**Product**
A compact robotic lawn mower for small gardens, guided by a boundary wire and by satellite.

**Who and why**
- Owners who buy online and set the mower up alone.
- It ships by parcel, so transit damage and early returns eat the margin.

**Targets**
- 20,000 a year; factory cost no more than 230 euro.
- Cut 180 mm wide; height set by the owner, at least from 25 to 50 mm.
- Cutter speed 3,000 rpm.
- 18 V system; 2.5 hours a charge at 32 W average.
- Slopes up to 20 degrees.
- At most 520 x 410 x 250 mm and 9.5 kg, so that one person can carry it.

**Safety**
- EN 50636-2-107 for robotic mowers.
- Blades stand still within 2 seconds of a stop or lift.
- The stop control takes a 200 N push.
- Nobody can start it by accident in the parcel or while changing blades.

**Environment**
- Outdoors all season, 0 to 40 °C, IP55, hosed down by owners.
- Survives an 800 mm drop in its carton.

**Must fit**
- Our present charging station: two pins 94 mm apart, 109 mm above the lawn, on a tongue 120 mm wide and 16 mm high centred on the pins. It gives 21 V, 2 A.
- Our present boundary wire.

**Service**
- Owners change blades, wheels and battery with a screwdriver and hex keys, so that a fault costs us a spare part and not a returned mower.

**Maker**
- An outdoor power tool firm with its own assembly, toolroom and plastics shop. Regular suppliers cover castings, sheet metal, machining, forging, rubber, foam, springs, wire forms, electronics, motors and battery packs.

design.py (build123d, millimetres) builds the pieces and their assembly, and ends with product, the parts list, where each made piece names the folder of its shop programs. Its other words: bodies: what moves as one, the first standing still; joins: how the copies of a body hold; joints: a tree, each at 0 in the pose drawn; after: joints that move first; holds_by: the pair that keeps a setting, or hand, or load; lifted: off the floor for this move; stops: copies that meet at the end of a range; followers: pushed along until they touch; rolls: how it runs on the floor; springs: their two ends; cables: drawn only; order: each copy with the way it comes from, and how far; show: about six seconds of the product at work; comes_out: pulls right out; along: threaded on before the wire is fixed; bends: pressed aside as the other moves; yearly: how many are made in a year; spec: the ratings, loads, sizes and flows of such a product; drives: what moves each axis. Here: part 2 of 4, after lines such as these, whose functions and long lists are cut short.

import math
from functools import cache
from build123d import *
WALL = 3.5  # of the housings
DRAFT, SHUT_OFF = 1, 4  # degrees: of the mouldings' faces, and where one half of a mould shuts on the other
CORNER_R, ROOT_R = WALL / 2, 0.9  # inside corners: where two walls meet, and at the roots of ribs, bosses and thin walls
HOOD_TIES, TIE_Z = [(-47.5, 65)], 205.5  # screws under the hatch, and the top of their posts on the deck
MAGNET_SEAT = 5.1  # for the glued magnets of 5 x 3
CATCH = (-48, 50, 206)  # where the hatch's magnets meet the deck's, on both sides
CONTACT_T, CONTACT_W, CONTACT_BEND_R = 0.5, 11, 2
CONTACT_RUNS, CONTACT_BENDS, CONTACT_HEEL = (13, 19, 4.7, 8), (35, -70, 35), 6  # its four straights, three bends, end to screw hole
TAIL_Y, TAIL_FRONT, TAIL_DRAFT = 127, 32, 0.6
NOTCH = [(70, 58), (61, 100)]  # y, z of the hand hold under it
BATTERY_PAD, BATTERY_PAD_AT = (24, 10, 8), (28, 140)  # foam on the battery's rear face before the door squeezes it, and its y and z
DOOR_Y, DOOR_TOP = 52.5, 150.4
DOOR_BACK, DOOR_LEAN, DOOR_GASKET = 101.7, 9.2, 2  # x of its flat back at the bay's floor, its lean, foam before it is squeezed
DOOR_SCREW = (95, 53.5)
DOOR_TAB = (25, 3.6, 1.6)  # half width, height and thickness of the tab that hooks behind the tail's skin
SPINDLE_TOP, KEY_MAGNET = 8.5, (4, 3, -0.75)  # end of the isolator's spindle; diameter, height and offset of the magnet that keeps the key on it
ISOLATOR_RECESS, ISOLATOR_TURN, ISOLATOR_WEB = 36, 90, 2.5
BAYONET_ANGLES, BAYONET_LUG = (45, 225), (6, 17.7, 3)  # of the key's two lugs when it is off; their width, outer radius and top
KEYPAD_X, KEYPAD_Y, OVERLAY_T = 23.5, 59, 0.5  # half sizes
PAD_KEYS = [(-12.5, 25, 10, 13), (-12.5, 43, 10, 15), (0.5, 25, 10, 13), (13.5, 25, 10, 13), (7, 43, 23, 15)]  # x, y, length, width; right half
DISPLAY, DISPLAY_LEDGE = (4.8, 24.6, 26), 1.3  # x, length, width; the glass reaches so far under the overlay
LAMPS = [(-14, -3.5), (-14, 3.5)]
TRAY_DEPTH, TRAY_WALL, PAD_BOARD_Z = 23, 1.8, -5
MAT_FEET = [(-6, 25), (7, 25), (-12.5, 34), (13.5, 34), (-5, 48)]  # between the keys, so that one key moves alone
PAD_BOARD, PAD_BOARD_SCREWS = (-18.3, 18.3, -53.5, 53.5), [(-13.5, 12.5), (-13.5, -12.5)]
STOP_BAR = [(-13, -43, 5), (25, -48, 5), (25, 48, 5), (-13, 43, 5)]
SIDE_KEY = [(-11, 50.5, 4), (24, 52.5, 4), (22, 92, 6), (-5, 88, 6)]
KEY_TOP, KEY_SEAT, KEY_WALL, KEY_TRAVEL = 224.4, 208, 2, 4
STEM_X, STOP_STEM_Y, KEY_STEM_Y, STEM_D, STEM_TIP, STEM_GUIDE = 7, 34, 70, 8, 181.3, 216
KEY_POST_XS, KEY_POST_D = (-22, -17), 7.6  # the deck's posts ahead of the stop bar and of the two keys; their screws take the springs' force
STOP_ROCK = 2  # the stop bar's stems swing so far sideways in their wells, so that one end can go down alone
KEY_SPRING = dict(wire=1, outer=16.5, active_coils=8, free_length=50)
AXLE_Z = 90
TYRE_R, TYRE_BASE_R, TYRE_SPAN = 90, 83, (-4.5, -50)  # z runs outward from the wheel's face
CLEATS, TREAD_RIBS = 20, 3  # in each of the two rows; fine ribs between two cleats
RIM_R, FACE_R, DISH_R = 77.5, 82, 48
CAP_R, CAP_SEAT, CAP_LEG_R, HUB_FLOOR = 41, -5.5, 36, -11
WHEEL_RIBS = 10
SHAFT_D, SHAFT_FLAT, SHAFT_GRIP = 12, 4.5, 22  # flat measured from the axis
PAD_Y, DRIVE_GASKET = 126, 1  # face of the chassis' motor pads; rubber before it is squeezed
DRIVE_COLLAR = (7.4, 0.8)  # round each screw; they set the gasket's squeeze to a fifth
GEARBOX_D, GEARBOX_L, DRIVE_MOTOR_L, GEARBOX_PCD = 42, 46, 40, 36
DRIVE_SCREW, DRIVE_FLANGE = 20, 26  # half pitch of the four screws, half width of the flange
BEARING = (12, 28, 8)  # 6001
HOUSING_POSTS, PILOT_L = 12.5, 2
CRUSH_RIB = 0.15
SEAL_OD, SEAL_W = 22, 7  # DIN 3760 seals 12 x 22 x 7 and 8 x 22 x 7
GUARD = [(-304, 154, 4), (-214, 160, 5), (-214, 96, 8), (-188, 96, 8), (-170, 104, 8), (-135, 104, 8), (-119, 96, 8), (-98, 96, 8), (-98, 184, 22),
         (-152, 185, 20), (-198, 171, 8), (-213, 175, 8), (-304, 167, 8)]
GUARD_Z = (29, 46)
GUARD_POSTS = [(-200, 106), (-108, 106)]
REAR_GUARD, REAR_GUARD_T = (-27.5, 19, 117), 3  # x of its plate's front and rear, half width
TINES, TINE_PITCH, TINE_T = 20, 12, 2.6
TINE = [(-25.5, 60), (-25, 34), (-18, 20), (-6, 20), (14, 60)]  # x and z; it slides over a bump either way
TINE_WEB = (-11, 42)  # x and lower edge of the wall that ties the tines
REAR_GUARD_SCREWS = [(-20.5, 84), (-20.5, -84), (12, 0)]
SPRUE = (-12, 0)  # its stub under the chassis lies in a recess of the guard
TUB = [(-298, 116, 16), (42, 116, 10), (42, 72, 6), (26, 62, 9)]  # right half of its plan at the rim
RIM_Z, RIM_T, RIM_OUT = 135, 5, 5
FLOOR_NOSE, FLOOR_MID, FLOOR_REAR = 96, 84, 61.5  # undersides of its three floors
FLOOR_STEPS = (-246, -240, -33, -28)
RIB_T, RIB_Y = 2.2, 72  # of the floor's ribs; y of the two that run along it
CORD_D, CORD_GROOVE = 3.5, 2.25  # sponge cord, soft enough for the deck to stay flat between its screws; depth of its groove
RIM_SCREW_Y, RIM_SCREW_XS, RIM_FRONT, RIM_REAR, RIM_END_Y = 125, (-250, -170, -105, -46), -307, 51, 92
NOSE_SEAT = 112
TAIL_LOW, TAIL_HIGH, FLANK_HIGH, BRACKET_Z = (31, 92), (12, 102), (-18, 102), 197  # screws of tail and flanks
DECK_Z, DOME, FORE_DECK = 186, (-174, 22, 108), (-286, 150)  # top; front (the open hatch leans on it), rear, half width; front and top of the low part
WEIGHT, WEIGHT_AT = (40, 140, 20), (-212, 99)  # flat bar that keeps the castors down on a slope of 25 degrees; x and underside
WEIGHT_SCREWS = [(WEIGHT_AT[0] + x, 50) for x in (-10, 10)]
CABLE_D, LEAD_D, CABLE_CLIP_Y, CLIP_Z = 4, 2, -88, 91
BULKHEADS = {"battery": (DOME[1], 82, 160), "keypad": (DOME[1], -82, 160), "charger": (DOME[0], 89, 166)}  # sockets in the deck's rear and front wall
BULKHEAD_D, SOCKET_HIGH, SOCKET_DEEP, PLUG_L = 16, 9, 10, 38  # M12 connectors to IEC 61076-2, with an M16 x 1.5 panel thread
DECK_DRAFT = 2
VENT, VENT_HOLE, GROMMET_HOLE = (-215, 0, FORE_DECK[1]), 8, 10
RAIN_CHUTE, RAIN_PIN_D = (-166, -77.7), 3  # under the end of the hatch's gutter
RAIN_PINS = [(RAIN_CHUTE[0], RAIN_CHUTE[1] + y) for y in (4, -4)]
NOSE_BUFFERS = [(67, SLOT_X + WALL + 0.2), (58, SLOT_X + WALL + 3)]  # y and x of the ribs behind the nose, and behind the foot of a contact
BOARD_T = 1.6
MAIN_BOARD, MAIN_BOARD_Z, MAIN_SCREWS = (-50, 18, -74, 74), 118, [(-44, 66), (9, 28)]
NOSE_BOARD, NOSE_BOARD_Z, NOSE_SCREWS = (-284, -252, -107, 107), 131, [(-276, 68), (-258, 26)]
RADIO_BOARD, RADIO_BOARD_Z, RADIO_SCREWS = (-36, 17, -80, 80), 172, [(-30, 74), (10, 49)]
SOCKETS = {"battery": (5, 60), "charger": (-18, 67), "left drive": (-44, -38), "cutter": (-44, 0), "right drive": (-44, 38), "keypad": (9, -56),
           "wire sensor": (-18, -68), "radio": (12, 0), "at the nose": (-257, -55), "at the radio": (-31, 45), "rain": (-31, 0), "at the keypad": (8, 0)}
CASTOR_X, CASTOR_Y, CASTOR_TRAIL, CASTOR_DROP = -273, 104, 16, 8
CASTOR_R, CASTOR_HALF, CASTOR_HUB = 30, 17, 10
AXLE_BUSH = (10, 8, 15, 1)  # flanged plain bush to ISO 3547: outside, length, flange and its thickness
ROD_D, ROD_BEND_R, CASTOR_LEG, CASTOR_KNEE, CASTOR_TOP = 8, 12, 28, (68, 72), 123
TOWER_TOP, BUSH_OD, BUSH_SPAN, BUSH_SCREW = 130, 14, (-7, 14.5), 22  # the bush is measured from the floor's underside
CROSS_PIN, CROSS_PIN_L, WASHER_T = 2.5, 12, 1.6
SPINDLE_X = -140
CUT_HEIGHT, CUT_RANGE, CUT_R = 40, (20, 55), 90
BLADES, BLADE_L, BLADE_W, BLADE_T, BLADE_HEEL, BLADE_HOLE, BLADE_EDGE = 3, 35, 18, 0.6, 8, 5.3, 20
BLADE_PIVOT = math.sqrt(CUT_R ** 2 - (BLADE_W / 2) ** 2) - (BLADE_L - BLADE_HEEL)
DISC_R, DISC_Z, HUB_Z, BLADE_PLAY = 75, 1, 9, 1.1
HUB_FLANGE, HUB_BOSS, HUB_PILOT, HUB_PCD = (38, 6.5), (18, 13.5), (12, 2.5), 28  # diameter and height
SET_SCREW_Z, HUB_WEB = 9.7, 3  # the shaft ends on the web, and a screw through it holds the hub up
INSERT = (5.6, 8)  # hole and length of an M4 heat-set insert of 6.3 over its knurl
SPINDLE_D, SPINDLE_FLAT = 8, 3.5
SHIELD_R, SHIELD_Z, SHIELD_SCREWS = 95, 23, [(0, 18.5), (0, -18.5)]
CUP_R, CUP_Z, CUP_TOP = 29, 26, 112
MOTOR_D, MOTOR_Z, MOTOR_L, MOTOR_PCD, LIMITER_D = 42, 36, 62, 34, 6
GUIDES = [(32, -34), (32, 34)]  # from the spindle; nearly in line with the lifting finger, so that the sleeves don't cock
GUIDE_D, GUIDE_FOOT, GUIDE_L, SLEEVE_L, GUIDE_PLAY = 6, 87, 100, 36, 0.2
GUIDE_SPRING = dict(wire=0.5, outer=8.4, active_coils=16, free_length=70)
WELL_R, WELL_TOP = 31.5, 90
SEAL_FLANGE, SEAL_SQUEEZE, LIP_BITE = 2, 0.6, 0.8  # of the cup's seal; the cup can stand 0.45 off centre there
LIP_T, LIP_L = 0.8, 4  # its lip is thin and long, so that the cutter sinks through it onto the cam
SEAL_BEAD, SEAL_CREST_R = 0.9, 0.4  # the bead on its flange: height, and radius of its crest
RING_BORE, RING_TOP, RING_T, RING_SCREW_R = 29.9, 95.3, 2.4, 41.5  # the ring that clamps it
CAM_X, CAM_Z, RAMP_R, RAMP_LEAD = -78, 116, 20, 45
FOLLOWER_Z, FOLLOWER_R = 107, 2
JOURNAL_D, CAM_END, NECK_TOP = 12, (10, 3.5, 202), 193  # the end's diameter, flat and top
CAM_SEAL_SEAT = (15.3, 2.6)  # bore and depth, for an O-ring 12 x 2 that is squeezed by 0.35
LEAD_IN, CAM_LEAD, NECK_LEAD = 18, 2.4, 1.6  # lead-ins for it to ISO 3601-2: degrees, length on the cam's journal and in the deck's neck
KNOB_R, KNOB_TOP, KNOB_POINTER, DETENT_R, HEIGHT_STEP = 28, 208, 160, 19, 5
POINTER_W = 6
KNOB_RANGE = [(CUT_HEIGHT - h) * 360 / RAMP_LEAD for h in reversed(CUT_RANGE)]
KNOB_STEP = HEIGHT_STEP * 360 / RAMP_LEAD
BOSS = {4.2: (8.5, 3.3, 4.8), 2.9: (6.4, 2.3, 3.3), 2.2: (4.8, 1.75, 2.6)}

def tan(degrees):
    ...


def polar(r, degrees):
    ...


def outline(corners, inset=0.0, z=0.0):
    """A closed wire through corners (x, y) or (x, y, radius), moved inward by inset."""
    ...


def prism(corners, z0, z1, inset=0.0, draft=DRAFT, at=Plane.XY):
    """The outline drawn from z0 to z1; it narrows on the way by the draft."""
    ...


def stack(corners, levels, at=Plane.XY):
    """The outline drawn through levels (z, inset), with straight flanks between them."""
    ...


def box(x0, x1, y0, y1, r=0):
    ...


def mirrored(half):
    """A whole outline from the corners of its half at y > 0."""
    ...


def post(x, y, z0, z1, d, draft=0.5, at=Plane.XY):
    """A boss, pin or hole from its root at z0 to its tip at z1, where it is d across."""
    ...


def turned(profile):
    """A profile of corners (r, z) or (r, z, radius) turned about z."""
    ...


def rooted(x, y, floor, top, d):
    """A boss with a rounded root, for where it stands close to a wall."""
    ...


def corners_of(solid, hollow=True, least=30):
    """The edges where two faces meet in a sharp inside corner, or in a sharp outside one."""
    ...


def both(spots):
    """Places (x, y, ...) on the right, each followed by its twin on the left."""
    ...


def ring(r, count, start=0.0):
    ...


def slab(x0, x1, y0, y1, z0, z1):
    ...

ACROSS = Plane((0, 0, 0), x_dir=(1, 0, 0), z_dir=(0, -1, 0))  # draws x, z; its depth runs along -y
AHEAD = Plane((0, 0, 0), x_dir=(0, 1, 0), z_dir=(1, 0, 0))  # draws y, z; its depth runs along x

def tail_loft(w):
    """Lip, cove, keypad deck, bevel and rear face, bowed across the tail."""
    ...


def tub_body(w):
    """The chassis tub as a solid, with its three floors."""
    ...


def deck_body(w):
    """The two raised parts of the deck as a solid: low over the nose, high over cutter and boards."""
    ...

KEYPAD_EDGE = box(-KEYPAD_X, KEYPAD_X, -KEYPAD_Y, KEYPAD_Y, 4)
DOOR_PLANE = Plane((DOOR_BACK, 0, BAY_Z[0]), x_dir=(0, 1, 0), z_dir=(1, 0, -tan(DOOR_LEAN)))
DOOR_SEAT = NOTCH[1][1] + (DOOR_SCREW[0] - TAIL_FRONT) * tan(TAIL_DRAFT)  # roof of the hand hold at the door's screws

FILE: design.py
def switch_bush(grow, z0, z1):
    """The isolator's bush, M12 x 0.75 with two flats 10.5 apart."""
    return post(0, 0, z0, z1, 12 + 2 * grow, 0).cut(*(slab(*sorted((s * (5.25 + grow), s * 9)), -9, 9, z0 - 1, z1 + 1) for s in (1, -1)))


def make_battery_door():
    (x, y), (half, high, thick) = DOOR_SCREW, DOOR_TAB
    foot = Plane((x, 0, DOOR_SEAT), x_dir=(0, 1, 0), z_dir=(1, 0, 0))
    with BuildPart() as door:
        add(prism(box(-DOOR_Y, DOOR_Y, DOOR_SEAT - 1, DOOR_TOP, 2), 90, 125, 0, 0, AHEAD))
        split(bisect_by=DOOR_PLANE, keep=Keep.TOP)
        add(stack(box(-NOTCH[1][0] + 1.5, NOTCH[1][0] - 1.5, -2.6, 0, 0.6), [(-6, 6 * tan(TAIL_DRAFT)), (20, -20 * tan(TAIL_DRAFT))], foot))
        add(tail_loft(0), mode=Mode.INTERSECT)
        fillet(corners_of(door.part).sort_by(SortBy.LENGTH)[-1], ROOT_R)
        tab = prism(box(-half, half, DOOR_TOP - 2, DOOR_TOP + high), 105, 114, 0, 0, AHEAD)
        add(tab.split(DOOR_PLANE, Keep.TOP).split(DOOR_PLANE.offset(thick), Keep.BOTTOM))
        add([post(x, s * y, DOOR_SEAT - 5, DOOR_SEAT + 1, BOSS[2.9][2], 0) for s in (1, -1)], mode=Mode.SUBTRACT)
    return door.part


DOOR_FRAME = (box(-DOOR_Y + 0.3, DOOR_Y - 0.3, -2.6, 46.7, 2), 2.9)  # outline on the door's back, width


def make_door_gasket():
    edge, width = DOOR_FRAME
    with BuildPart() as gasket:
        with BuildSketch():
            add(Face(outline(edge), [outline(edge, width)]))
        extrude(amount=DOOR_GASKET, dir=(0, 0, 1))
    return gasket.part


def make_battery_pad():
    long, wide, thick = BATTERY_PAD
    with BuildPart() as pad:
        with BuildSketch():
            RectangleRounded(long, wide, 3)
        extrude(amount=thick)
    return pad.part


def guard_body(w):
    """The guard as a solid with its two posts."""
    low, top = GUARD_Z
    plate = prism(GUARD, low - w, top - w, w - w * tan(2), 2)
    plate = plate.fillet(4.2 - w, plate.edges().group_by(Axis.Z)[-1])
    return plate.fuse(*(post(x, y, top - 8, FLOOR_MID - w, 15.6 - 1.7 * w, 0.7) for x, y in GUARD_POSTS))


@cache
def make_right_guard():
    with BuildPart() as guard:
        add(guard_body(0))
        add(guard_body(WALL), mode=Mode.SUBTRACT)
        add([post(x, y, FLOOR_MID - 5, FLOOR_MID + 1, BOSS[4.2][2], 0) for x, y in GUARD_POSTS], mode=Mode.SUBTRACT)
    return guard.part


def make_left_guard():
    with BuildPart() as guard:
        add(make_right_guard())
        mirror(about=Plane.XZ, mode=Mode.REPLACE)
    return guard.part


def make_rear_guard():
    (front, rear, half), (web_x, web_z), under = REAR_GUARD, TINE_WEB, FLOOR_REAR - REAR_GUARD_T
    reach = (TINES - 1) * TINE_PITCH / 2
    with BuildPart() as guard:
        add(prism(box(front, rear, -half, half, 1.5), FLOOR_REAR, under, draft=2))
        add(prism(box(web_x - TINE_T / 2, web_x + TINE_T / 2, -reach, reach), under + 1, web_z, draft=0.6))
        tine = prism(box(front - 5, rear, -TINE_T / 2, TINE_T / 2), under + 1, 10, draft=0.6).intersect(prism(TINE, -2, 2, 0, 0, ACROSS))
        with GridLocations(0, TINE_PITCH, 1, TINES):
            add(tine)
        fillet(corners_of(guard.part), TINE_T / 2)
        for x, y in REAR_GUARD_SCREWS:  # holes, and flat seats for the heads between the tines' roots
            add([post(x, y, under - 1, FLOOR_REAR + 1, BOSS[4.2][2], 0), post(x, y, under - 2, under, BOSS[4.2][0], 3)], mode=Mode.SUBTRACT)
        add(post(*SPRUE, FLOOR_REAR + 1, FLOOR_REAR - 1, 9, 10), mode=Mode.SUBTRACT)
    return guard.part


# ---------------------------------------------------------------- keys and keypad

def key_body(corners, w):
    cap = prism(corners, KEY_SEAT - KEY_WALL - w, KEY_TOP - w, w - (KEY_WALL + w) * tan(DRAFT))
    return cap.fillet(2.6 - w, cap.edges().group_by(Axis.Z)[-1])


def key_cap(corners, stems, post_x):
    """A hollow cap. Each stem holds a magnet, and ahead of each an eye rides on a post of the deck, under a screw's collar."""
    half = KEY_POST_D / 2 + 2.5
    with BuildPart() as key:
        add(key_body(corners, 0))
        add([prism(box(post_x - half, 0, y - half, y + half, 3), KEY_SEAT - KEY_WALL, KEY_SEAT) for y in stems])
        add([post(post_x, y, KEY_SEAT - 3, KEY_SEAT + 1, KEY_POST_D + 1, 0) for y in stems], mode=Mode.SUBTRACT)
        add(key_body(corners, KEY_WALL), mode=Mode.SUBTRACT)
        add([post(STEM_X, y, KEY_TOP - 1, STEM_TIP, STEM_D) for y in stems])
        for y in stems:
            add([post(STEM_X, y, STEM_TIP, STEM_TIP + 3, MAGNET_SEAT, 0), post(STEM_X, y, STEM_TIP + 3, KEY_TOP - KEY_WALL, 3.9)], mode=Mode.SUBTRACT)
    return key.part


def make_stop_bar():
    return key_cap(STOP_BAR, (STOP_STEM_Y, -STOP_STEM_Y), KEY_POST_XS[0])


def make_unlock_key():
    return key_cap(SIDE_KEY, (KEY_STEM_Y,), KEY_POST_XS[1])


def make_start_key():
    with BuildPart() as key:
        add(make_unlock_key())
        mirror(about=Plane.XZ, mode=Mode.REPLACE)
    return key.part


def coil(spring, length):
    with BuildPart() as tube:
        with BuildSketch():
            Circle(spring["outer"] / 2)
            Circle(spring["outer"] / 2 - spring["wire"], mode=Mode.SUBTRACT)
        extrude(amount=length)
    return tube.part


KEY_SPRING_L = KEY_TOP - KEY_WALL - DECK_Z
GUIDE_SPRING_L = DECK_Z - WALL - CUT_HEIGHT - CUP_TOP


def make_key_spring():
    return coil(KEY_SPRING, KEY_SPRING_L)


def pad_windows():
    """Outlines of the ten keys and, last, of the display."""
    x, long, wide = DISPLAY
    return [box(x - a / 2, x + a / 2, y - b / 2, y + b / 2, 2) for x, y, a, b in both(PAD_KEYS)] + [box(x - long / 2, x + long / 2, -wide / 2, wide / 2, 2)]


def make_keypad_overlay():
    with BuildPart() as overlay:
        with BuildSketch():
            add(Face(outline(KEYPAD_EDGE), [outline(window) for window in pad_windows()]))
            with Locations(*LAMPS):
                Circle(1.5, mode=Mode.SUBTRACT)
        extrude(amount=OVERLAY_T, dir=(0, 0, 1))
    return overlay.part


def make_keymat():
    *keys, display = pad_windows()
    with BuildPart() as mat:
        add(prism(KEYPAD_EDGE, 0, -1, 2.4, 0))
        add([prism(key, -0.5, 1.1, 0.3, 5) for key in keys])
        add([post(x, y, -0.5, PAD_BOARD_Z + 1.75, 4, 3) for x, y, _, _ in both(PAD_KEYS)])  # over the switches
        add([post(x, y, -0.5, PAD_BOARD_Z, 2, 3) for x, y in both(MAT_FEET)])
        add([post(x, y, -0.5, OVERLAY_T, 2.6, 0) for x, y in LAMPS])  # the lamps shine through these
        add(prism(display, -2, 1, -DISPLAY_LEDGE - 0.2, 0), mode=Mode.SUBTRACT)
    return mat.part


def tray_body(w):
    bend, inset = TRAY_WALL + ROOT_R, 2.9
    tub = prism(box(-KEYPAD_X, KEYPAD_X, -KEYPAD_Y, KEYPAD_Y, bend + inset + 0.3), w - 1, w - TRAY_DEPTH, inset + w, 0.5)
    return tub.fillet(bend - w, tub.edges().group_by(Axis.Z)[0])


def make_keypad_tray():
    boss, pilot, _ = BOSS[2.2]
    under = PAD_BOARD_Z - BOARD_T
    with BuildPart() as tray:
        add([prism(KEYPAD_EDGE, 0, -1.5, 0.1), tray_body(0)])
        fillet(corners_of(tray.part), TRAY_WALL / 3)
        add([tray_body(TRAY_WALL), prism(KEYPAD_EDGE, -1, 1, 2.3, 0)], mode=Mode.SUBTRACT)
        add([post(x, y, 1 - TRAY_DEPTH, under, boss) for x, y in PAD_BOARD_SCREWS])
        for y in (22, -22, 44, -44):  # ribs under the keys
            add(prism(box(-KEYPAD_X + 4, KEYPAD_X - 4, y - 0.8, y + 0.8), 1 - TRAY_DEPTH, under, draft=0.6))
        add(post(*SOCKETS["at the keypad"], 1 - TRAY_DEPTH, WALL - TRAY_DEPTH, GROMMET_HOLE + 4.5))
        fillet(corners_of(tray.part).filter_by_position(Axis.Z, -TRAY_DEPTH, under - 1), TRAY_WALL / 3)
        add([post(x, y, under + 1, under - 7, pilot - 0.1) for x, y in PAD_BOARD_SCREWS], mode=Mode.SUBTRACT)
        add(post(*SOCKETS["at the keypad"], -TRAY_DEPTH - 1, WALL + 1 - TRAY_DEPTH, GROMMET_HOLE, 0), mode=Mode.SUBTRACT)
    return tray.part


def make_isolator_key():
    """About z, from the floor of its recess; the blade stands along y."""
    blade = [(-16, 10), (16, 10), (15, 17, 2), (10, 24.5, 3), (-13, 24.5, 3), (-16, 15, 2)]
    (d, high, offset), (wide, reach, top) = KEY_MAGNET, BAYONET_LUG
    lug = turned([(15.5, 1), (reach, 1), (reach - 0.05, top), (15.5, top)]).intersect(prism(box(0, 20, -wide / 2, wide / 2), 1, top + 1)).solid()
    with BuildPart() as key:
        add(turned([(0, 13), (15.5, 13), (16.5, 12), (16.7, 1), (14.7, 1), (14.5, 11), (0, 11)]))
        add(prism(box(-2.3, 2.3, -20, 20), 11.5, 26, 0, 2.5).intersect(prism(blade, -4, 4, 0, 0, AHEAD)))
        add(post(0, 0, 12, 3, 10, 1))
        add(prism(box(9, 15.2, -ISOLATOR_WEB / 2, ISOLATOR_WEB / 2), 11.5, 1, -0.07, 0.5))  # meets the tail's stops
        fillet(corners_of(key.part).filter_by_position(Axis.Z, 10.5, 11.5), ROOT_R)  # under its cap
        fillet(corners_of(key.part).sort_by(SortBy.LENGTH)[-2:], 0.6)  # the root of its blade
        add([lug.rotate(Axis.Z, angle) for angle in BAYONET_ANGLES])
        add(post(offset, 0, SPINDLE_TOP - 1, SPINDLE_TOP + high, d + 0.1, 0), mode=Mode.SUBTRACT)
        add(flatted(6.1, 1.55, 2.5, SPINDLE_TOP, 0.75), mode=Mode.SUBTRACT)  # for the switch's spindle of 6 with a flat
    return key.part


# ---------------------------------------------------------------- chassis and deck

RIM_SCREWS = both([(x, RIM_SCREW_Y) for x in RIM_SCREW_XS] + [(RIM_FRONT, RIM_END_Y), (RIM_REAR, RIM_END_Y)]) + [(RIM_FRONT, 0)]
RODS = [(SPINDLE_X + x, y) for x, y in GUIDES]
CASTOR_SCREWS = both([(CASTOR_X, CASTOR_Y - BUSH_SCREW)])
RING_SCREWS = ring(RING_SCREW_R, 6)
DRIVE_SCREWS = [(a * DRIVE_SCREW, b * DRIVE_SCREW) for a in (1, -1) for b in (1, -1)]

def floor_z(x):
    """The underside of the chassis at x."""
    return FLOOR_NOSE if x < FLOOR_STEPS[0] else FLOOR_MID if x < FLOOR_STEPS[2] else FLOOR_REAR


def toward_wall(x, y, half, reach):
    """The outline of a web from a rim screw in to the wall."""
    way = Vector(0, -math.copysign(1, y)) if abs(y) == RIM_SCREW_Y else Vector(-math.copysign(1, x), 0)
    across, spot = Vector(-way.Y, way.X) * half, Vector(x, y)
    return [(p.X, p.Y) for p in (spot - across, spot + across, spot + across + way * reach, spot - across + way * reach)]


def drive_plane(side, y):
    """Square to the axle at y, looking outward."""
    return Plane((0, side * y, AXLE_Z), x_dir=(1, 0, 0), z_dir=(0, side, 0))


def pedestal(x, y, top):
    """A board's boss on a cone, and the hollow that the cone has from below."""
    low, (boss, pilot, _) = floor_z(x), BOSS[2.9]
    wide = 5.5 + (top - 12 - low) * tan(1)
    body = turned([(0, low + 1), (wide, low + 1), (5.5, top - 10.5), (boss / 2 + 0.1, top - 8.5), (boss / 2, top), (0, top)])
    return body.translate((x, y, 0)), [post(x, y, low - 1, top - 12, 6, 1), post(x, y, top + 1, top - 9, pilot - 0.1)]


def make_chassis():
    boss, pilot, _ = BOSS[4.2]
    plan, mid = mirrored(TUB), FLOOR_MID + 1
    pedestals = [pedestal(x, y, z) for spots, z in ((MAIN_SCREWS, MAIN_BOARD_Z), (NOSE_SCREWS, NOSE_BOARD_Z)) for x, y in both(spots)]
    blind = [(x, y, floor_z(x)) for x, y in both(GUARD_POSTS + [TAIL_LOW]) + CASTOR_SCREWS + REAR_GUARD_SCREWS]
    side = TUB[0][1]
    across = [(SPINDLE_X, WELL_R + 8, side), (SPINDLE_X, -side, -WELL_R - 8), (CAM_X, -side, side), (WEIGHT_SCREWS[0][0], -side, side), (WEIGHT_SCREWS[1][0], -RIB_Y, RIB_Y)]
    with BuildPart() as room:
        add(tub_body(WALL))
        ribs = [box(x - RIB_T / 2, x + RIB_T / 2, y0, y1) for x, y0, y1 in across] + [box(FLOOR_STEPS[0] - 4, CAM_X, y - RIB_T / 2, y + RIB_T / 2) for y in (RIB_Y, -RIB_Y)]
        add([prism(rib, mid, WEIGHT_AT[1]) for rib in ribs], mode=Mode.SUBTRACT)  # across and along the floor; the counterweight lies on the two in front
        add([post(SPINDLE_X, 0, mid, WELL_TOP, 2 * WELL_R + 6, 1), post(CAM_X, 0, mid, CAM_Z, 18, 1), post(CAM_X, 0, CAM_Z - 1, CAM_Z + 10, 8.5)], mode=Mode.SUBTRACT)
        add([post(x, y, mid, CUT_RANGE[0] + CUP_TOP - SLEEVE_L - 0.5, GUIDE_D + 5.5) for x, y in RODS], mode=Mode.SUBTRACT)
        add([body for body, _ in pedestals] + [post(x, y, z + 1, z + 14, boss) for x, y, z in blind if z != FLOOR_MID], mode=Mode.SUBTRACT)
        add([post(SPINDLE_X + x, y, mid, RING_TOP, BOSS[2.9][0]) for x, y in RING_SCREWS] + [post(x, y, mid, WEIGHT_AT[1], boss) for x, y in both(WEIGHT_SCREWS)], mode=Mode.SUBTRACT)
        fillet(corners_of(room.part, hollow=False).filter_by_position(Axis.Z, 0, FLOOR_NOSE + WALL + 1), ROOT_R)
        add([rooted(x, y, FLOOR_MID + WALL, FLOOR_MID + 14, boss) for x, y in both(GUARD_POSTS)], mode=Mode.SUBTRACT)
        add([rooted(CASTOR_X, s * CASTOR_Y, FLOOR_NOSE + WALL, TOWER_TOP, BUSH_OD + 5.5) for s in (1, -1)], mode=Mode.SUBTRACT)  # closed towers keep the castors' water out
    with BuildPart() as rim:
        add([prism(plan, RIM_Z, RIM_Z - RIM_T - WALL), prism(plan, RIM_Z, RIM_Z - RIM_T, -RIM_OUT)])
        fillet(corners_of(rim.part), CORNER_R)
    with BuildPart() as tub:
        add(tub_body(0))
        lows = [NOSE_SEAT if x == RIM_FRONT and y else RIM_Z - 14 for x, y in RIM_SCREWS]
        add([prism(toward_wall(x, y, 1.2, 10.5), RIM_Z, low + 1, draft=0.5) for (x, y), low in zip(RIM_SCREWS, lows)])
        add([prism(box(x, TUB[0][0] + 2, y - 1.3, y + 1.3), RIM_Z, FLOOR_NOSE + WALL + 1.5, draft=0.5) for x, y in both([spot[::-1] for spot in NOSE_BUFFERS])])
        for at in (drive_plane(1, 0), drive_plane(-1, 0)):  # pads for the drive units
            add([post(0, 0, side - 2.5, PAD_Y, GEARBOX_D + 7.4, at=at), *(post(u, v, side - 2.5, PAD_Y, boss, at=at) for u, v in DRIVE_SCREWS)])
        fillet(corners_of(tub.part), ROOT_R)
        add(rim.part)
        for (x, y), low in zip(RIM_SCREWS, lows):
            add([post(x, y, RIM_Z, low, boss), prism(toward_wall(x, y, 3.5, 6), RIM_Z, RIM_Z - 3)])
        add(room.part, mode=Mode.SUBTRACT)
        add(stack(plan, [(RIM_Z - 1.7, WALL + 1), (RIM_Z + 1, WALL - 1.7)]), mode=Mode.SUBTRACT)  # lead-in for the deck's lip, and room for its root
        groove = prism(plan, RIM_Z + 1, RIM_Z - CORD_GROOVE, -3).cut(prism(plan, RIM_Z + 2, RIM_Z - 5, 0.9, -1)).solid()  # for the cord
        add(groove.fillet(0.4, groove.edges().group_by(Axis.Z)[0]), mode=Mode.SUBTRACT)
        clip = box(SPINDLE_X - 2, SPINDLE_X + 2, CABLE_CLIP_Y - CABLE_D / 2, CABLE_CLIP_Y + CABLE_D / 2)
        add(prism(clip, CLIP_Z, FLOOR_MID + 16, 0, -0.5), mode=Mode.SUBTRACT)  # holds a cable
        add([post(SPINDLE_X + x, y, RING_TOP + 1, FLOOR_MID + 2.2, BOSS[2.9][1] - 0.1) for x, y in RING_SCREWS], mode=Mode.SUBTRACT)
        add([post(x, y, WEIGHT_AT[1] + 1, FLOOR_MID + 2.2, pilot - 0.1) for x, y in both(WEIGHT_SCREWS)], mode=Mode.SUBTRACT)
        add([hollow for _, hollows in pedestals for hollow in hollows] + [post(x, y, z - 1, z + 11.5, pilot - 0.1) for x, y, z in blind], mode=Mode.SUBTRACT)
        add([post(SPINDLE_X, 0, WELL_TOP + 1, FLOOR_MID - 1, 2 * WELL_R), post(CAM_X, 0, FLOOR_MID - 1, CAM_Z - WALL, 12, 1), post(CAM_X, 0, CAM_Z - 4, CAM_Z + 7.5, 3.6)], mode=Mode.SUBTRACT)
        add([post(x, y, GUIDE_FOOT, GUIDE_FOOT + 20, GUIDE_D - 0.06, 0) for x, y in RODS], mode=Mode.SUBTRACT)  # the deck shuts the rods in
        add([post(CASTOR_X, s * CASTOR_Y, FLOOR_NOSE - 1, TOWER_TOP - 2.5, BUSH_OD - 0.35) for s in (1, -1)], mode=Mode.SUBTRACT)
        add([post(x, y, RIM_Z + 1, RIM_Z - 11, pilot - 0.1) for x, y in RIM_SCREWS], mode=Mode.SUBTRACT)
        add([post(RIM_FRONT, s * RIM_END_Y, NOSE_SEAT - 1, NOSE_SEAT + 10.5, pilot - 0.1) for s in (1, -1)], mode=Mode.SUBTRACT)
        for at in (drive_plane(1, 0), drive_plane(-1, 0)):
            add([post(0, 0, PAD_Y + 1, TUB[0][1] - 6, GEARBOX_D + 1.4, at=at), *(post(u, v, PAD_Y + 1, PAD_Y - 10.5, pilot - 0.1, at=at) for u, v in DRIVE_SCREWS)], mode=Mode.SUBTRACT)
    return tub.part


def make_counterweight():
    long, wide, high = WEIGHT
    with BuildPart() as bar:
        Box(long, wide, high, align=(Align.CENTER, Align.CENTER, Align.MIN))
        with Locations(*[(x - WEIGHT_AT[0], y, high) for x, y in both(WEIGHT_SCREWS)]):
            Hole(BOSS[4.2][2] / 2)
    return bar.part


def make_rim_seal():
    path = outline(mirrored(TUB), -1, RIM_Z - CORD_GROOVE / 2)
    with BuildPart() as cord:
        with BuildSketch(Plane(path @ 0, z_dir=path % 0)):
            Circle(CORD_D / 2)
        sweep(path=path)
    return cord.part


STEMS = both([(STEM_X, STOP_STEM_Y), (STEM_X, KEY_STEM_Y)])
KEY_POSTS = both(zip(KEY_POST_XS, (STOP_STEM_Y, KEY_STEM_Y)))


def bulkhead_plane(name):
    """On the outer face of the deck's wall, looking out; its x runs along the wall."""
    x, y, z = BULKHEADS[name]
    out = math.copysign(1, x)
    return Plane((x + out * (DECK_Z - z) * tan(DECK_DRAFT), y, z), x_dir=(0, 1, 0), z_dir=(out, 0, tan(DECK_DRAFT)))


def bulkhead_hole(name, reach=2):
    x, y, z = BULKHEADS[name]
    out = math.copysign(1, x)
    return post(y, z, x + out * reach, x - out * (WALL + 0.5), BULKHEAD_D + 0.4, at=AHEAD)


def make_deck():
    plan, top, under = mirrored(TUB), DECK_Z - 1, DECK_Z - WALL
    boss, pilot, clear = BOSS[4.2]
    seat, seat_depth = CAM_SEAL_SEAT
    well_floor, bore, spring = STEM_TIP - KEY_TRAVEL, STEM_D / 2 + 0.2, KEY_SPRING["outer"]
    posts = ([(x, y, BRACKET_Z, boss) for x, y in both([TAIL_HIGH, FLANK_HIGH])] + [(x, y, TIE_Z, boss) for x, y in both(HOOD_TIES)]
             + [(x, y, KEY_SEAT, KEY_POST_D) for x, y in KEY_POSTS])
    ovals = [box(x - bore, x + bore, y - bore - STOP_ROCK, y + bore + STOP_ROCK, bore - 0.1) for x, y in STEMS[:2]]
    with BuildPart() as deck:
        add([prism(plan, RIM_Z, RIM_Z + WALL, -RIM_OUT), deck_body(0)])
        fillet(corners_of(deck.part), CORNER_R)
        inner = [(x, y, max(r, 7.5)) for x, y, r in plan]
        add(prism(plan, RIM_Z + 1, RIM_Z - 2.5, WALL + 0.3).cut(prism(inner, RIM_Z + 2, RIM_Z - 3, WALL + 2.3, -1)))  # lip that locates it in the tub
        fillet(corners_of(deck.part).filter_by_position(Axis.Z, 0, RIM_Z + 1), ROOT_R)
        for x, y in RIM_SCREWS:
            add([post(x, y, RIM_Z, RIM_Z + WALL, 10), prism(toward_wall(x, y, 4.5, 6), RIM_Z, RIM_Z + WALL)])
        add(deck_body(WALL), mode=Mode.SUBTRACT)
        add([post(x, y, top, z, d) for x, y, z, d in posts])
        add([post(x, y, under + 1, RADIO_BOARD_Z + BOARD_T, BOSS[2.9][0]) for x, y in both(RADIO_SCREWS)])
        add([post(x, y, top, well_floor - 1.8, STEM_D + 4.8) for x, y in STEMS[2:]])  # blind wells that guide the keys
        add([prism(oval, top, well_floor - 1.8, -2.3, 0.5) for oval in ovals])  # the stop bar's are oval
        add([post(x, y, top, DECK_Z + 4, spring + 4) for x, y in STEMS[:2]])  # collars that hold its springs and keep water out
        add([post(x, y, top, GUIDE_FOOT + GUIDE_L + 3, GUIDE_D + 6) for x, y in RODS])
        add([post(CAM_X, 0, top, NECK_TOP + NECK_LEAD, 20), post(CAM_X + DETENT_R, 0, top, NECK_TOP - 0.9, 10)])
        add([post(x, y, top, z - 0.2, 9) for x, y, z in both([CATCH])])
        for turn, hand in zip(KNOB_RANGE, (-1, 1)):  # stops for the knob's pointer
            at = Plane((CAM_X, 0, 0), x_dir=(*polar(1, KNOB_POINTER + turn), 0), z_dir=(0, 0, 1))
            add(prism(box(KNOB_R + 2.5, KNOB_R + 6, *sorted((POINTER_W / 2 * hand, 15 * hand))), top, NECK_TOP + 5, -0.1, 0.5, at))
        fillet(corners_of(deck.part).filter_by_position(Axis.Z, under - 1, DECK_Z + 1), ROOT_R)
        add([post(x, y, top, STEM_GUIDE, STEM_D + 4.8) for x, y in STEMS[2:]])
        fillet(corners_of(deck.part).group_by(Axis.Z)[-1], 0.5)  # these roots stay inside the keys' springs
        add([post(x, y, DECK_Z + 5, DECK_Z, spring + 0.5) for x, y in STEMS[:2]], mode=Mode.SUBTRACT)
        add([post(x, y, under + 1, under - 3, RAIN_PIN_D + 4) for x, y in RAIN_PINS])
        x, y = RAIN_CHUTE  # it is open ahead, where the water runs off the deck's edge
        add(prism(box(x - 3, x + 8, y - 11, y + 11, 1), top, DECK_Z + 3).cut(prism(box(x - 10, x + 6.2, y - 9.2, y + 9.2, 2), top - 1, DECK_Z + 4, 0, -1)))
        for k in range(round((KNOB_RANGE[1] - KNOB_RANGE[0]) / KNOB_STEP) + 1):  # a tick for each cutting height
            at = Plane((CAM_X, 0, 0), x_dir=(*polar(1, KNOB_POINTER + KNOB_RANGE[0] + k * KNOB_STEP), 0), z_dir=(0, 0, 1))
            add(prism(box(KNOB_R + 8, KNOB_R + 14, -0.7, 0.7), DECK_Z + 1, DECK_Z - 0.5, draft=5, at=at), mode=Mode.SUBTRACT)
        add([post(x, y, RIM_Z - 1, RIM_Z + 5, clear, 0) for x, y in RIM_SCREWS], mode=Mode.SUBTRACT)
        add([post(x, y, z + 1, DECK_Z - 0.5, pilot - 0.1, 0.3) for x, y, z, _ in posts], mode=Mode.SUBTRACT)
        add([post(x, y, RADIO_BOARD_Z, under, BOSS[2.9][1] - 0.1) for x, y in both(RADIO_SCREWS)], mode=Mode.SUBTRACT)
        add([post(x, y, STEM_GUIDE + 1, well_floor, 2 * bore) for x, y in STEMS[2:]] + [prism(oval, well_floor, DECK_Z + 1, 0, -0.5) for oval in ovals], mode=Mode.SUBTRACT)
        for x, y in RODS:  # short slots steady the tops of the guide rods
            add(prism(box(x - 0.1, x + 0.1, y - 0.5, y + 0.5, 0.05), GUIDE_FOOT + GUIDE_L + 0.5, under - 1, -GUIDE_D / 2, -1), mode=Mode.SUBTRACT)
        gland = turned([(0, NECK_TOP - seat_depth), (seat / 2, NECK_TOP - seat_depth), (seat / 2 + seat_depth * tan(0.5), NECK_TOP, 2),
                        (seat / 2 + (NECK_LEAD + 1) * tan(LEAD_IN), NECK_TOP + NECK_LEAD + 1), (0, NECK_TOP + NECK_LEAD + 1)])  # the cam seal's seat, with its lead-in
        add([post(CAM_X, 0, under - 1, NECK_TOP, JOURNAL_D + 0.25, 0.75), gland.translate((CAM_X, 0, 0))], mode=Mode.SUBTRACT)
        add(post(CAM_X + DETENT_R, 0, NECK_TOP, DECK_Z, 5.1, 0), mode=Mode.SUBTRACT)  # for the ball plunger
        for x, y, z in both([CATCH]):
            add([post(x, y, z, z - 3.2, MAGNET_SEAT, 0), post(x, y, under - 1, z - 5.5, 4)], mode=Mode.SUBTRACT)
        add([post(x, y, under - 4, DECK_Z + 1, RAIN_PIN_D + 0.1, 0) for x, y in RAIN_PINS], mode=Mode.SUBTRACT)
        add([post(*VENT[:2], VENT[2] - WALL - 1, VENT[2] + 1, VENT_HOLE, 0), *map(bulkhead_hole, BULKHEADS)], mode=Mode.SUBTRACT)
    return deck.part


ELECTRODE = [(0, -12), (RAIN_PIN_D / 2, -12, 0.4), (RAIN_PIN_D / 2, 0), (2.7, 0, 0.3), (2.7, 1.6, 0.8), (0, 1.6)]


def make_rain_electrode():
    with BuildPart() as electrode:
        with BuildSketch(Plane.XZ):
            add(Face(outline(ELECTRODE)))
        revolve(axis=Axis.Z)
    return electrode.part


def board(edge, screws, hole=3.2):
    with BuildPart() as plate:
        with BuildSketch():
            add(Face(outline(box(*edge, 2))))
            with Locations(*screws):
                Circle(hole / 2, mode=Mode.SUBTRACT)
        extrude(amount=BOARD_T, dir=(0, 0, 1))
    return plate.part


def make_main_board():
    return board(MAIN_BOARD, both(MAIN_SCREWS))


def make_wire_sensor_board():
    return board(NOSE_BOARD, both(NOSE_SCREWS))


def make_radio_board():
    return board(RADIO_BOARD, both(RADIO_SCREWS))


def make_keypad_board():
    return board(PAD_BOARD, PAD_BOARD_SCREWS, 2.4)


def make_charging_contact():
    """A leaf along x from its screw hole, bent up and down again; its foot presses on the nose, the dock's pin on its crest."""
    spot, heading, faces = Vector(-CONTACT_HEEL, CONTACT_T / 2), 0, []
    with BuildPart() as leaf:
        with BuildSketch(Plane.XZ):
            for run, bend in zip(CONTACT_RUNS, (*CONTACT_BENDS, 0)):
                way, out = Vector(*polar(1, heading)), Vector(*polar(CONTACT_T / 2, heading + 90))
                faces.append(Face(Wire.make_polygon([spot - out, spot + way * run - out, spot + way * run + out, spot + out])))
                spot += way * run
                if bend:
                    centre = spot + Vector(*polar(CONTACT_BEND_R + CONTACT_T / 2, heading + math.copysign(90, bend)))
                    arcs = [[centre + (spot + s * out - centre).rotate(Axis.Z, bend * k / 2) for k in range(3)] for s in (1, -1)]
                    faces.append(Face(Wire([*(Edge.make_three_point_arc(*a) for a in arcs), *(Edge.make_line(arcs[0][k], arcs[1][k]) for k in (0, 2))])))
                    spot, heading = (arcs[0][2] + arcs[1][2]) / 2, heading + bend
            add(faces)
        extrude(amount=CONTACT_W / 2, both=True)
        Cylinder(BOSS[2.9][2] / 2, 4, mode=Mode.SUBTRACT)
    return leaf.part


# ---------------------------------------------------------------- drive wheels

def flatted(d, flat, z0, z1, draft=0.0):
    """A round with one flat toward +x; d and flat hold at z1."""
    return post(0, 0, z0, z1, d, draft).split(Plane((flat, 0, z1), z_dir=(1, 0, tan(draft))), Keep.BOTTOM)


def make_bearing_housing():
    bore, outer, wide = BEARING
    seat = PILOT_L + wide
    with BuildPart() as housing:
        add(prism(box(-DRIVE_FLANGE, DRIVE_FLANGE, -DRIVE_FLANGE, DRIVE_FLANGE, 6), 0, WALL))
        add([post(0, 0, 1, HOUSING_POSTS - 0.5, outer + 6), post(0, 0, 1, seat + 2.3 + SEAL_W, SEAL_OD + 5.4)])
        add([post(x, y, 1, HOUSING_POSTS, 8.6) for x, y in ring(GEARBOX_PCD / 2, 4)])
        add([post(x, y, 1, -DRIVE_COLLAR[1], DRIVE_COLLAR[0]) for x, y in DRIVE_SCREWS])
        add(turned([(0, -1), (outer / 2 + 0.4, -1), (outer / 2 + 0.25, seat), (9.8, seat), (9.8, seat + 2), (SEAL_OD / 2, seat + 2),
                    (SEAL_OD / 2, seat + 1.6 + SEAL_W), (SEAL_OD / 2 + 0.6, seat + 3.3 + SEAL_W), (0, seat + 3.3 + SEAL_W)]), mode=Mode.SUBTRACT)
        crest = prism([(outer / 2 + 0.5, 0.5), (outer / 2 - CRUSH_RIB, PILOT_L), (outer / 2 - CRUSH_RIB, seat + 0.5), (outer / 2 + 0.5, seat + 0.5)], -1, 1, 0, 0, ACROSS)
        rib = crest.intersect(prism(box(10, 20, -0.8, 0.8), seat + 1, 0))
        with PolarLocations(0, 8, 22.5):  # straight crush ribs in the drafted bore
            add(rib)
        add([post(x, y, HOUSING_POSTS + 1, -1, 4.3) for x, y in ring(GEARBOX_PCD / 2, 4)], mode=Mode.SUBTRACT)
        add([post(x, y, -1, WALL + 1, BOSS[4.2][2], 0) for x, y in DRIVE_SCREWS], mode=Mode.SUBTRACT)
    return housing.part


def make_drive_gasket():
    with BuildPart() as gasket:
        with BuildSketch():
            RectangleRounded(2 * DRIVE_FLANGE, 2 * DRIVE_FLANGE, 6)
            Circle(GEARBOX_D / 2 + 0.5, mode=Mode.SUBTRACT)
            with Locations(*DRIVE_SCREWS):
                Circle(DRIVE_COLLAR[0] / 2 + 0.2, mode=Mode.SUBTRACT)
        extrude(amount=DRIVE_GASKET)
    return gasket.part


def wheel_face(w):
    """r, z along the wheel's outer face from the hub outward, w under it."""
    return [(0, HUB_FLOOR - w), (CAP_R - 1.6 + w, HUB_FLOOR - w), (CAP_R - 1.4 + w, CAP_SEAT - w), (CAP_R + 0.8 + 0.4 * w, CAP_SEAT - w),
            (DISH_R + 0.4 * w, -w), (RIM_R - 4 - 0.2 * w, -w)]


def make_wheel():
    near, far = TYRE_SPAN
    hub_end = HUB_FLOOR - WALL - SHAFT_GRIP
    rim = [(FACE_R - 1.5, -2), (FACE_R - 1.4, -2.6), (FACE_R, -2.8), (FACE_R, near), (RIM_R, near), (RIM_R - 0.5, far), (RIM_R - 3, far), (RIM_R - 3.5, -WALL - 1)]
    with BuildPart() as wheel:
        with BuildSketch(Plane.XZ):
            add(Face(outline(wheel_face(0) + rim + wheel_face(WALL)[::-1])))
        revolve(axis=Axis.Z)
        add(post(0, 0, HUB_FLOOR - 1, hub_end, SHAFT_D + 6.4))
        room = turned(wheel_face(WALL / 2) + [(RIM_R - 2, -WALL), (RIM_R - 2, far + 10), (DISH_R, hub_end + 6), (0, hub_end + 6)])
        rib = prism(box(SHAFT_D / 2 + 1.5, RIM_R, -1.15, 1.15), 0, far, draft=0.5).intersect(room)
        with PolarLocations(0, WHEEL_RIBS, 180 / WHEEL_RIBS):
            add(rib)
        add([flatted(SHAFT_D + 0.1, SHAFT_FLAT + 0.05, hub_end - 1, HUB_FLOOR - WALL), post(0, 0, hub_end + 0.8, hub_end - 0.2, SHAFT_D + 2, -40)], mode=Mode.SUBTRACT)
        add(post(0, 0, HUB_FLOOR - 5, 0, 5.5, 0), mode=Mode.SUBTRACT)
        add([prism(box(*sorted((s * (CAP_LEG_R - 2.4), s * (CAP_LEG_R + 0.15))), -5.3, 5.3), HUB_FLOOR - 4, HUB_FLOOR + 1, 0, 0) for s in (1, -1)], mode=Mode.SUBTRACT)  # for the cap's legs
        with PolarLocations(0, 2):  # notches that let a screwdriver under the cap
            add(prism([(CAP_R - 3, 1), (CAP_R - 3, CAP_SEAT - 1.5), (CAP_R + 1.5, CAP_SEAT - 1.5), (CAP_R + 5.5, 1)], -3, 3, 0, 0, ACROSS), mode=Mode.SUBTRACT)
    return wheel.part


def tread(z, row, slim):
    """The outline of one row of the tread at z: cleats with fine ribs between them."""
    teeth, corners = CLEATS * (TREAD_RIBS + 1), []
    for k in range(teeth):
        cleat = k % (TREAD_RIBS + 1) == 2 * row
        tip, root, crest = (TYRE_R, 2.4, 1.2) if cleat else (TYRE_BASE_R + 1.6, 1.3, 0.8)
        for r, across in ((TYRE_BASE_R, slim - root), (tip, slim - crest), (tip, crest - slim), (TYRE_BASE_R, root - slim)):
            corners.append(Vector(r - slim, across, z).rotate(Axis.Z, 360 * k / teeth))
    return Wire.make_polygon(corners)


def make_tyre():
    near, far = TYRE_SPAN
    middle = (near + far) / 2
    with BuildPart() as tyre:
        add([Solid.make_loft([tread(middle, row, 0), tread(z, row, 0.25)], ruled=True) for row, z in enumerate(TYRE_SPAN)])
        add(turned([(0, near), (RIM_R, near), (RIM_R - 0.5, far), (0, far)]), mode=Mode.SUBTRACT)
    return tyre.part


def make_hub_cap():
    catch = HUB_FLOOR - WALL - 0.05
    leg = [(CAP_LEG_R, CAP_SEAT + 1), (CAP_LEG_R, catch + 0.15), (CAP_LEG_R + 0.75, catch - 0.6), (CAP_LEG_R + 0.75, catch - 1), (CAP_LEG_R - 0.4, catch - 3.4),
           (CAP_LEG_R - 1.3, catch - 3.4), (CAP_LEG_R - 1.6, CAP_SEAT + 1)]
    with BuildPart() as cap:
        with BuildSketch(Plane.XZ):
            add(Face(outline([(0, 0), (CAP_R - 7, 0, 12), (CAP_R, CAP_SEAT + 1.6), (CAP_R, CAP_SEAT), (CAP_LEG_R - 2, CAP_SEAT), (CAP_LEG_R - 5, -3), (0, -3)])))
        revolve(axis=Axis.Z)
        with PolarLocations(0, 3, 60):  # the three sunk fields between its arms
            add(prism([(15.5, -16), (15.5, 16), (27, 36), (48, 36), (48, -36), (27, -36)], -0.9, 1, 0, -20), mode=Mode.SUBTRACT)
        with PolarLocations(0, 2):  # snap legs, whose barbs let go at 45 degrees
            add(prism(leg, -5, 5, 0, 0, ACROSS).intersect(prism(box(20, 50, -5, 5), CAP_SEAT + 1, -20)))
        add(post(0, 0, CAP_SEAT + 0.5, CAP_SEAT - 3, 2 * CAP_R - 3.4, 1).cut(post(0, 0, CAP_SEAT - 4, CAP_SEAT + 1, 2 * CAP_R - 6.4, 1), slab(-50, 50, -9, 9, -20, 0)))  # centring rim
    return cap.part


# ---------------------------------------------------------------- castors

BUSH_FOOT, BUSH_TOP = (FLOOR_NOSE + z for z in BUSH_SPAN)
CASTOR_PINS = (BUSH_FOOT - WASHER_T - CROSS_PIN / 2, BUSH_TOP + CASTOR_DROP + CROSS_PIN / 2)
WHEEL_HALF = CASTOR_HUB + AXLE_BUSH[3] + 0.2  # over the bushes' flanges, with its end play
AXLE_PIN_Y = -WHEEL_HALF - WASHER_T - CROSS_PIN / 2
CASTOR_PATH = [(0, 0, CASTOR_TOP), (0, 0, CASTOR_KNEE[1]), (CASTOR_TRAIL, -CASTOR_LEG, CASTOR_KNEE[0]), (CASTOR_TRAIL, -CASTOR_LEG, CASTOR_R), (CASTOR_TRAIL, WHEEL_HALF + 4.2, CASTOR_R)]


def make_castor_stem():
    with BuildPart() as stem:
        with BuildLine() as path:
            FilletPolyline(*CASTOR_PATH, radius=ROD_BEND_R)
        with BuildSketch(Plane.XY.offset(CASTOR_TOP)):
            Circle(ROD_D / 2)
        sweep(path=path.wire())
        chamfer([edge for face in stem.faces().filter_by(GeomType.PLANE) for edge in face.edges()], 0.5)
        add([post(0, z, -ROD_D, ROD_D, CROSS_PIN, 0, ACROSS) for z in CASTOR_PINS], mode=Mode.SUBTRACT)
        add(post(AXLE_PIN_Y, CASTOR_R, CASTOR_TRAIL - ROD_D, CASTOR_TRAIL + ROD_D, CROSS_PIN, 0, AHEAD), mode=Mode.SUBTRACT)
    return stem.part


def castor_body(w):
    side, hub = CASTOR_HALF - w, CASTOR_HUB - w
    return turned([(0, -w), (CASTOR_R - w, -w), (CASTOR_R - w, 0.5), (CASTOR_R - 0.8 - w, side, 14 - w), (11.5 + w, side, 1 - w / 5), (11 + w, hub), (0, hub)])


def castor_bore():
    r = AXLE_BUSH[0] / 2
    return turned([(0, -1), (r + 0.1, -1), (r, CASTOR_HUB - 3.4), (r, CASTOR_HUB - 0.5), (r + 1, CASTOR_HUB + 0.5), (0, CASTOR_HUB + 0.5)])


def make_castor_half():
    """Two of these are welded rim to rim; a peg and a hole locate them."""
    # The rim is drawn as welded, without the ridge of 0.4 that melts
    with BuildPart() as half:
        add(castor_body(0))
        add(castor_body(WALL), mode=Mode.SUBTRACT)
        add([post(0, 0, CASTOR_HUB - 1, 0, AXLE_BUSH[0] + 5.5), *(post(x, y, CASTOR_HALF - 3, 0, 4.2) for x, y in ring(20, 2))])
        add(post(20, 0, 1, -2.5, 2, 1))
        add([castor_bore(), post(-20, 0, -1, 6, 2.1)], mode=Mode.SUBTRACT)
    return half.part


def make_castor_bush():
    """Captive on the stem between its two pins; one screw from below holds the whole castor in its tower."""
    (foot, top), r, bore = BUSH_SPAN, BUSH_OD / 2, ROD_D / 2 + 0.1
    with BuildPart() as bush:
        add(prism(box(-9.5, BUSH_SCREW + 6, -9.5, 9.5, 9), 0, -WALL))
        add(turned([(0, foot), (r, foot), (r + 0.05, -1), (r, 0), (r - top * tan(0.5), top - 0.6), (r - 0.7, top), (0, top)]))
        add(turned([(0, foot - 1), (bore + 1.4, foot - 1), (bore, foot + 0.4), (bore + (top - foot + 1) * tan(0.5), top + 1), (0, top + 1)]), mode=Mode.SUBTRACT)
        add(post(BUSH_SCREW, 0, 1, -WALL - 1, BOSS[4.2][2], 0), mode=Mode.SUBTRACT)
    return bush.part


# ---------------------------------------------------------------- cutter and its height setting

def cup_body(w):
    return post(0, 0, CUP_TOP + w, CUP_Z + w, 2 * (CUP_R - w))

def make_motor_cup():
    reach = CAM_X - SPINDLE_X - RAMP_R + 4
    finger = [(-FOLLOWER_R - 0.1, CUP_TOP), (-FOLLOWER_R, FOLLOWER_Z - FOLLOWER_R, FOLLOWER_R - 0.05), (FOLLOWER_R, FOLLOWER_Z - FOLLOWER_R, FOLLOWER_R - 0.05), (FOLLOWER_R + 0.1, CUP_TOP)]
    with BuildPart() as cup:
        add(cup_body(0))
        for x, y in GUIDES:  # sleeves on the guide rods
            outward = Plane((0, 0, 0), x_dir=(x, y, 0), z_dir=(0, 0, 1))
            add([post(x, y, CUP_TOP, CUP_TOP - SLEEVE_L, GUIDE_D + 5.2), prism(box(CUP_R - 2, math.hypot(x, y) - 3.5, -1.6, 1.6), CUP_TOP, CUP_TOP - SLEEVE_L, 0, 0.5, outward)])
        add(prism(finger, CUP_R - 2, reach, 0, 0, AHEAD))  # rests on the ramp
        fillet(corners_of(cup.part).filter_by(lambda edge: edge.length > FOLLOWER_R * 2), ROOT_R)
        add(prism(box(CUP_R - 2, reach, -1.3, 1.3), FOLLOWER_Z, FOLLOWER_Z - 17).intersect(prism([(CUP_R - 2, FOLLOWER_Z), (CUP_R - 2, FOLLOWER_Z - 16), (reach - 7.5, FOLLOWER_Z)], -2, 2, 0, 0, ACROSS)))
        add(cup_body(WALL), mode=Mode.SUBTRACT)
        fillet(corners_of(cup.part).sort_by(Axis.Z)[0], CORNER_R)
        add([post(0, 0, CUP_Z + 1, MOTOR_Z, SEAL_OD + 5.4), *(post(x, y, CUP_Z + 1, MOTOR_Z, LIMITER_D + 4) for x, y in ring(MOTOR_PCD / 2, 4, 45))])
        add(turned([(0, CUP_Z - 1), (SEAL_OD / 2 + 0.6, CUP_Z - 1), (SEAL_OD / 2, CUP_Z + 0.7), (SEAL_OD / 2, CUP_Z + SEAL_W + 0.3), (8.05, CUP_Z + SEAL_W + 0.3), (8.05, MOTOR_Z + 1), (0, MOTOR_Z + 1)]), mode=Mode.SUBTRACT)
        add([post(x, y, MOTOR_Z + 1, CUP_Z - 1, LIMITER_D - 0.07, 0) for x, y in ring(MOTOR_PCD / 2, 4, 45)], mode=Mode.SUBTRACT)
        add([post(x, y, CUP_TOP + 1, CUP_TOP - SLEEVE_L - 1, GUIDE_D + GUIDE_PLAY, 0) for x, y in GUIDES], mode=Mode.SUBTRACT)
        add([post(x, y, CUP_Z + 1, MOTOR_Z - 0.5, BOSS[2.9][0]) for x, y in SHIELD_SCREWS])
        add([post(x, y, CUP_Z - 1, CUP_Z + 7.5, BOSS[2.9][1] - 0.1) for x, y in SHIELD_SCREWS], mode=Mode.SUBTRACT)
    return cup.part


def make_cup_seal():
    """Its flange is clamped by its bead on the collar of the well; its lip points down, at the dirt, and wipes the cup."""
    collar, lip, bead, tip = WELL_R + 3.1, CUP_R - LIP_BITE, WELL_R + 1.5, SEAL_BEAD + SEAL_CREST_R
    vee = [(bead + tip * tan(30), SEAL_FLANGE), (bead, SEAL_FLANGE + tip, SEAL_CREST_R), (bead - tip * tan(30), SEAL_FLANGE)]
    with BuildPart() as seal:
        with BuildSketch(Plane.XZ):
            add(Face(outline([(collar, -2), (collar + 2, -2), (collar + 2, SEAL_FLANGE), *vee, (WELL_R - 0.9, SEAL_FLANGE),
                              (lip, 0.3 - LIP_L), (lip, -LIP_L), (lip + LIP_T, -LIP_L), (WELL_R - 0.6, 0), (collar, 0)])))
        revolve(axis=Axis.Z)
    return seal.part


def make_seal_ring():
    """Clamps the cup's seal. Its bore stops a cup that is knocked aside before the lip can open."""
    rim, foot = WELL_R + 5.8, WELL_TOP + SEAL_FLANGE + SEAL_BEAD - SEAL_SQUEEZE
    with BuildPart() as clamp:
        with BuildSketch(Plane.XZ):
            Polygon((RING_BORE, foot), (rim, foot), (rim + 0.05, RING_TOP), (RING_BORE + 0.8, RING_TOP), (RING_BORE, RING_TOP - 1), align=None)
        revolve(axis=Axis.Z)
        with PolarLocations(0, len(RING_SCREWS)):
            add(prism(box(WELL_R + 2, RING_SCREW_R + 4.5, -4, 4, 3), RING_TOP, RING_TOP + RING_T))
        add([post(x, y, RING_TOP - 1, RING_TOP + RING_T + 1, BOSS[2.9][2], 0) for x, y in RING_SCREWS], mode=Mode.SUBTRACT)
    return clamp.part


def shield_line(w):
    bend = 1.5 * (CUP_Z - SHIELD_Z) - w
    return [(0, CUP_Z - w), (SHIELD_R - 32 - 0.15 * w, CUP_Z - w, 3 + bend), (SHIELD_R - 3 - 0.6 * w, 17 - 0.9 * w, bend), (SHIELD_R - w, 6)]


def make_blade_shield():
    with BuildPart() as shield:
        with BuildSketch(Plane.XZ):
            add(Face(outline(shield_line(0) + shield_line(CUP_Z - SHIELD_Z)[::-1])))
        revolve(axis=Axis.Z)
        add(turned([(CUP_R + 0.25, CUP_Z - 1), (CUP_R + 2.2, CUP_Z - 1), (CUP_R + 2, CUP_Z + 2.5), (CUP_R + 0.4, CUP_Z + 2.5)]))  # centres it on the cup
        fillet(corners_of(shield.part).sort_by(SortBy.RADIUS)[-1], ROOT_R)
        add([post(0, 0, 0, CUP_Z + 1, HUB_BOSS[0] + 1.5, 0), *(post(x, y, 0, CUP_Z + 1, BOSS[2.9][2], 0) for x, y in SHIELD_SCREWS)], mode=Mode.SUBTRACT)
        add([post(x, y, 0, CUP_Z + 1, 8, 0) for x, y in ring(MOTOR_PCD / 2, 4, 45)], mode=Mode.SUBTRACT)  # round the heads of the motor's screws
        add(prism(box(SHIELD_R - 31, SHIELD_R - 6, -3.5, 3.5, 3), CUP_Z + 1, 10, draft=3), mode=Mode.SUBTRACT)  # way for the set screw's key
    return shield.part


def make_disc_hub():
    (flange, thick), (boss, high), (pilot, deep) = HUB_FLANGE, HUB_BOSS, HUB_PILOT
    floor = HUB_WEB - deep
    with BuildPart() as hub:
        with BuildSketch(Plane.XZ):
            Polygon((SPINDLE_D / 2, floor + 0.5), (SPINDLE_D / 2 - 0.1, floor + 0.5), (SPINDLE_D / 2 - 0.1, floor), (2.25, floor), (2.25, -deep),
                    (pilot / 2 - 0.5, -deep), (pilot / 2, 0.5 - deep), (pilot / 2, 0), (flange / 2, 0), (flange / 2, thick), (boss / 2, thick),
                    (boss / 2, high - 0.5), (boss / 2 - 0.5, high), (SPINDLE_D / 2 + 0.4, high), (SPINDLE_D / 2, high - 0.4), align=None)
        revolve(axis=Axis.Z)
        with Locations((0, 0, thick)), PolarLocations(HUB_PCD / 2, 3, 60):
            Hole(2)  # M4
        add(post(0, SET_SCREW_Z, 0, boss, 4, 0, AHEAD), mode=Mode.SUBTRACT)  # M4, for the set screw
    return hub.part


def disc_line(w):
    return [(0, HUB_Z - WALL + w), (22 + 0.4 * w, HUB_Z - WALL + w), (28 + 0.4 * w, DISC_Z + w), (DISC_R - 2 - 0.4 * w, DISC_Z + w)]


def make_blade_disc():
    with BuildPart() as disc:
        with BuildSketch(Plane.XZ):
            add(Face(outline(disc_line(0) + [(DISC_R, DISC_Z + 2), (DISC_R - 0.1, DISC_Z + 6), (DISC_R - 2.4, DISC_Z + 6)] + disc_line(WALL)[::-1])))
        revolve(axis=Axis.Z)
        with PolarLocations(0, BLADES):
            add([post(BLADE_PIVOT, 0, DISC_Z + 1, DISC_Z + INSERT[1] + 3.2, 11.5), prism(box(25, BLADE_PIVOT - 4, -1.1, 1.1), DISC_Z + 2.9, DISC_Z + 7)])
        with PolarLocations(BLADE_PIVOT, BLADES):
            add([post(0, 0, 0, DISC_Z + INSERT[1] + 1.2, INSERT[0], 0), post(0, 0, 0, DISC_Z + 0.5, INSERT[0], 35)], mode=Mode.SUBTRACT)  # for the M4 inserts, with a lead-in
        add([post(0, 0, 0, HUB_Z + 1, HUB_PILOT[0] + 0.1, 0), *(post(x, y, 0, HUB_Z + 1, 4.5, 0) for x, y in ring(HUB_PCD / 2, 3, 60))], mode=Mode.SUBTRACT)
    return disc.part


BLADE_OUTLINE = box(-BLADE_HEEL, BLADE_L - BLADE_HEEL, -BLADE_W / 2, BLADE_W / 2, 0.5)


def make_blade():
    with BuildPart() as blade:
        with BuildSketch():
            add(Face(outline(BLADE_OUTLINE)))
            Circle(BLADE_HOLE / 2, mode=Mode.SUBTRACT)
        extrude(amount=BLADE_T, dir=(0, 0, 1))
        for s in (1, -1):  # both long edges are ground, as the disc runs either way
            split(bisect_by=Plane((0, s * BLADE_W / 2, 0), z_dir=(0, s * tan(BLADE_EDGE), 1)), keep=Keep.BOTTOM)
    return blade.part


def make_guide_spring():
    return coil(GUIDE_SPRING, GUIDE_SPRING_L)
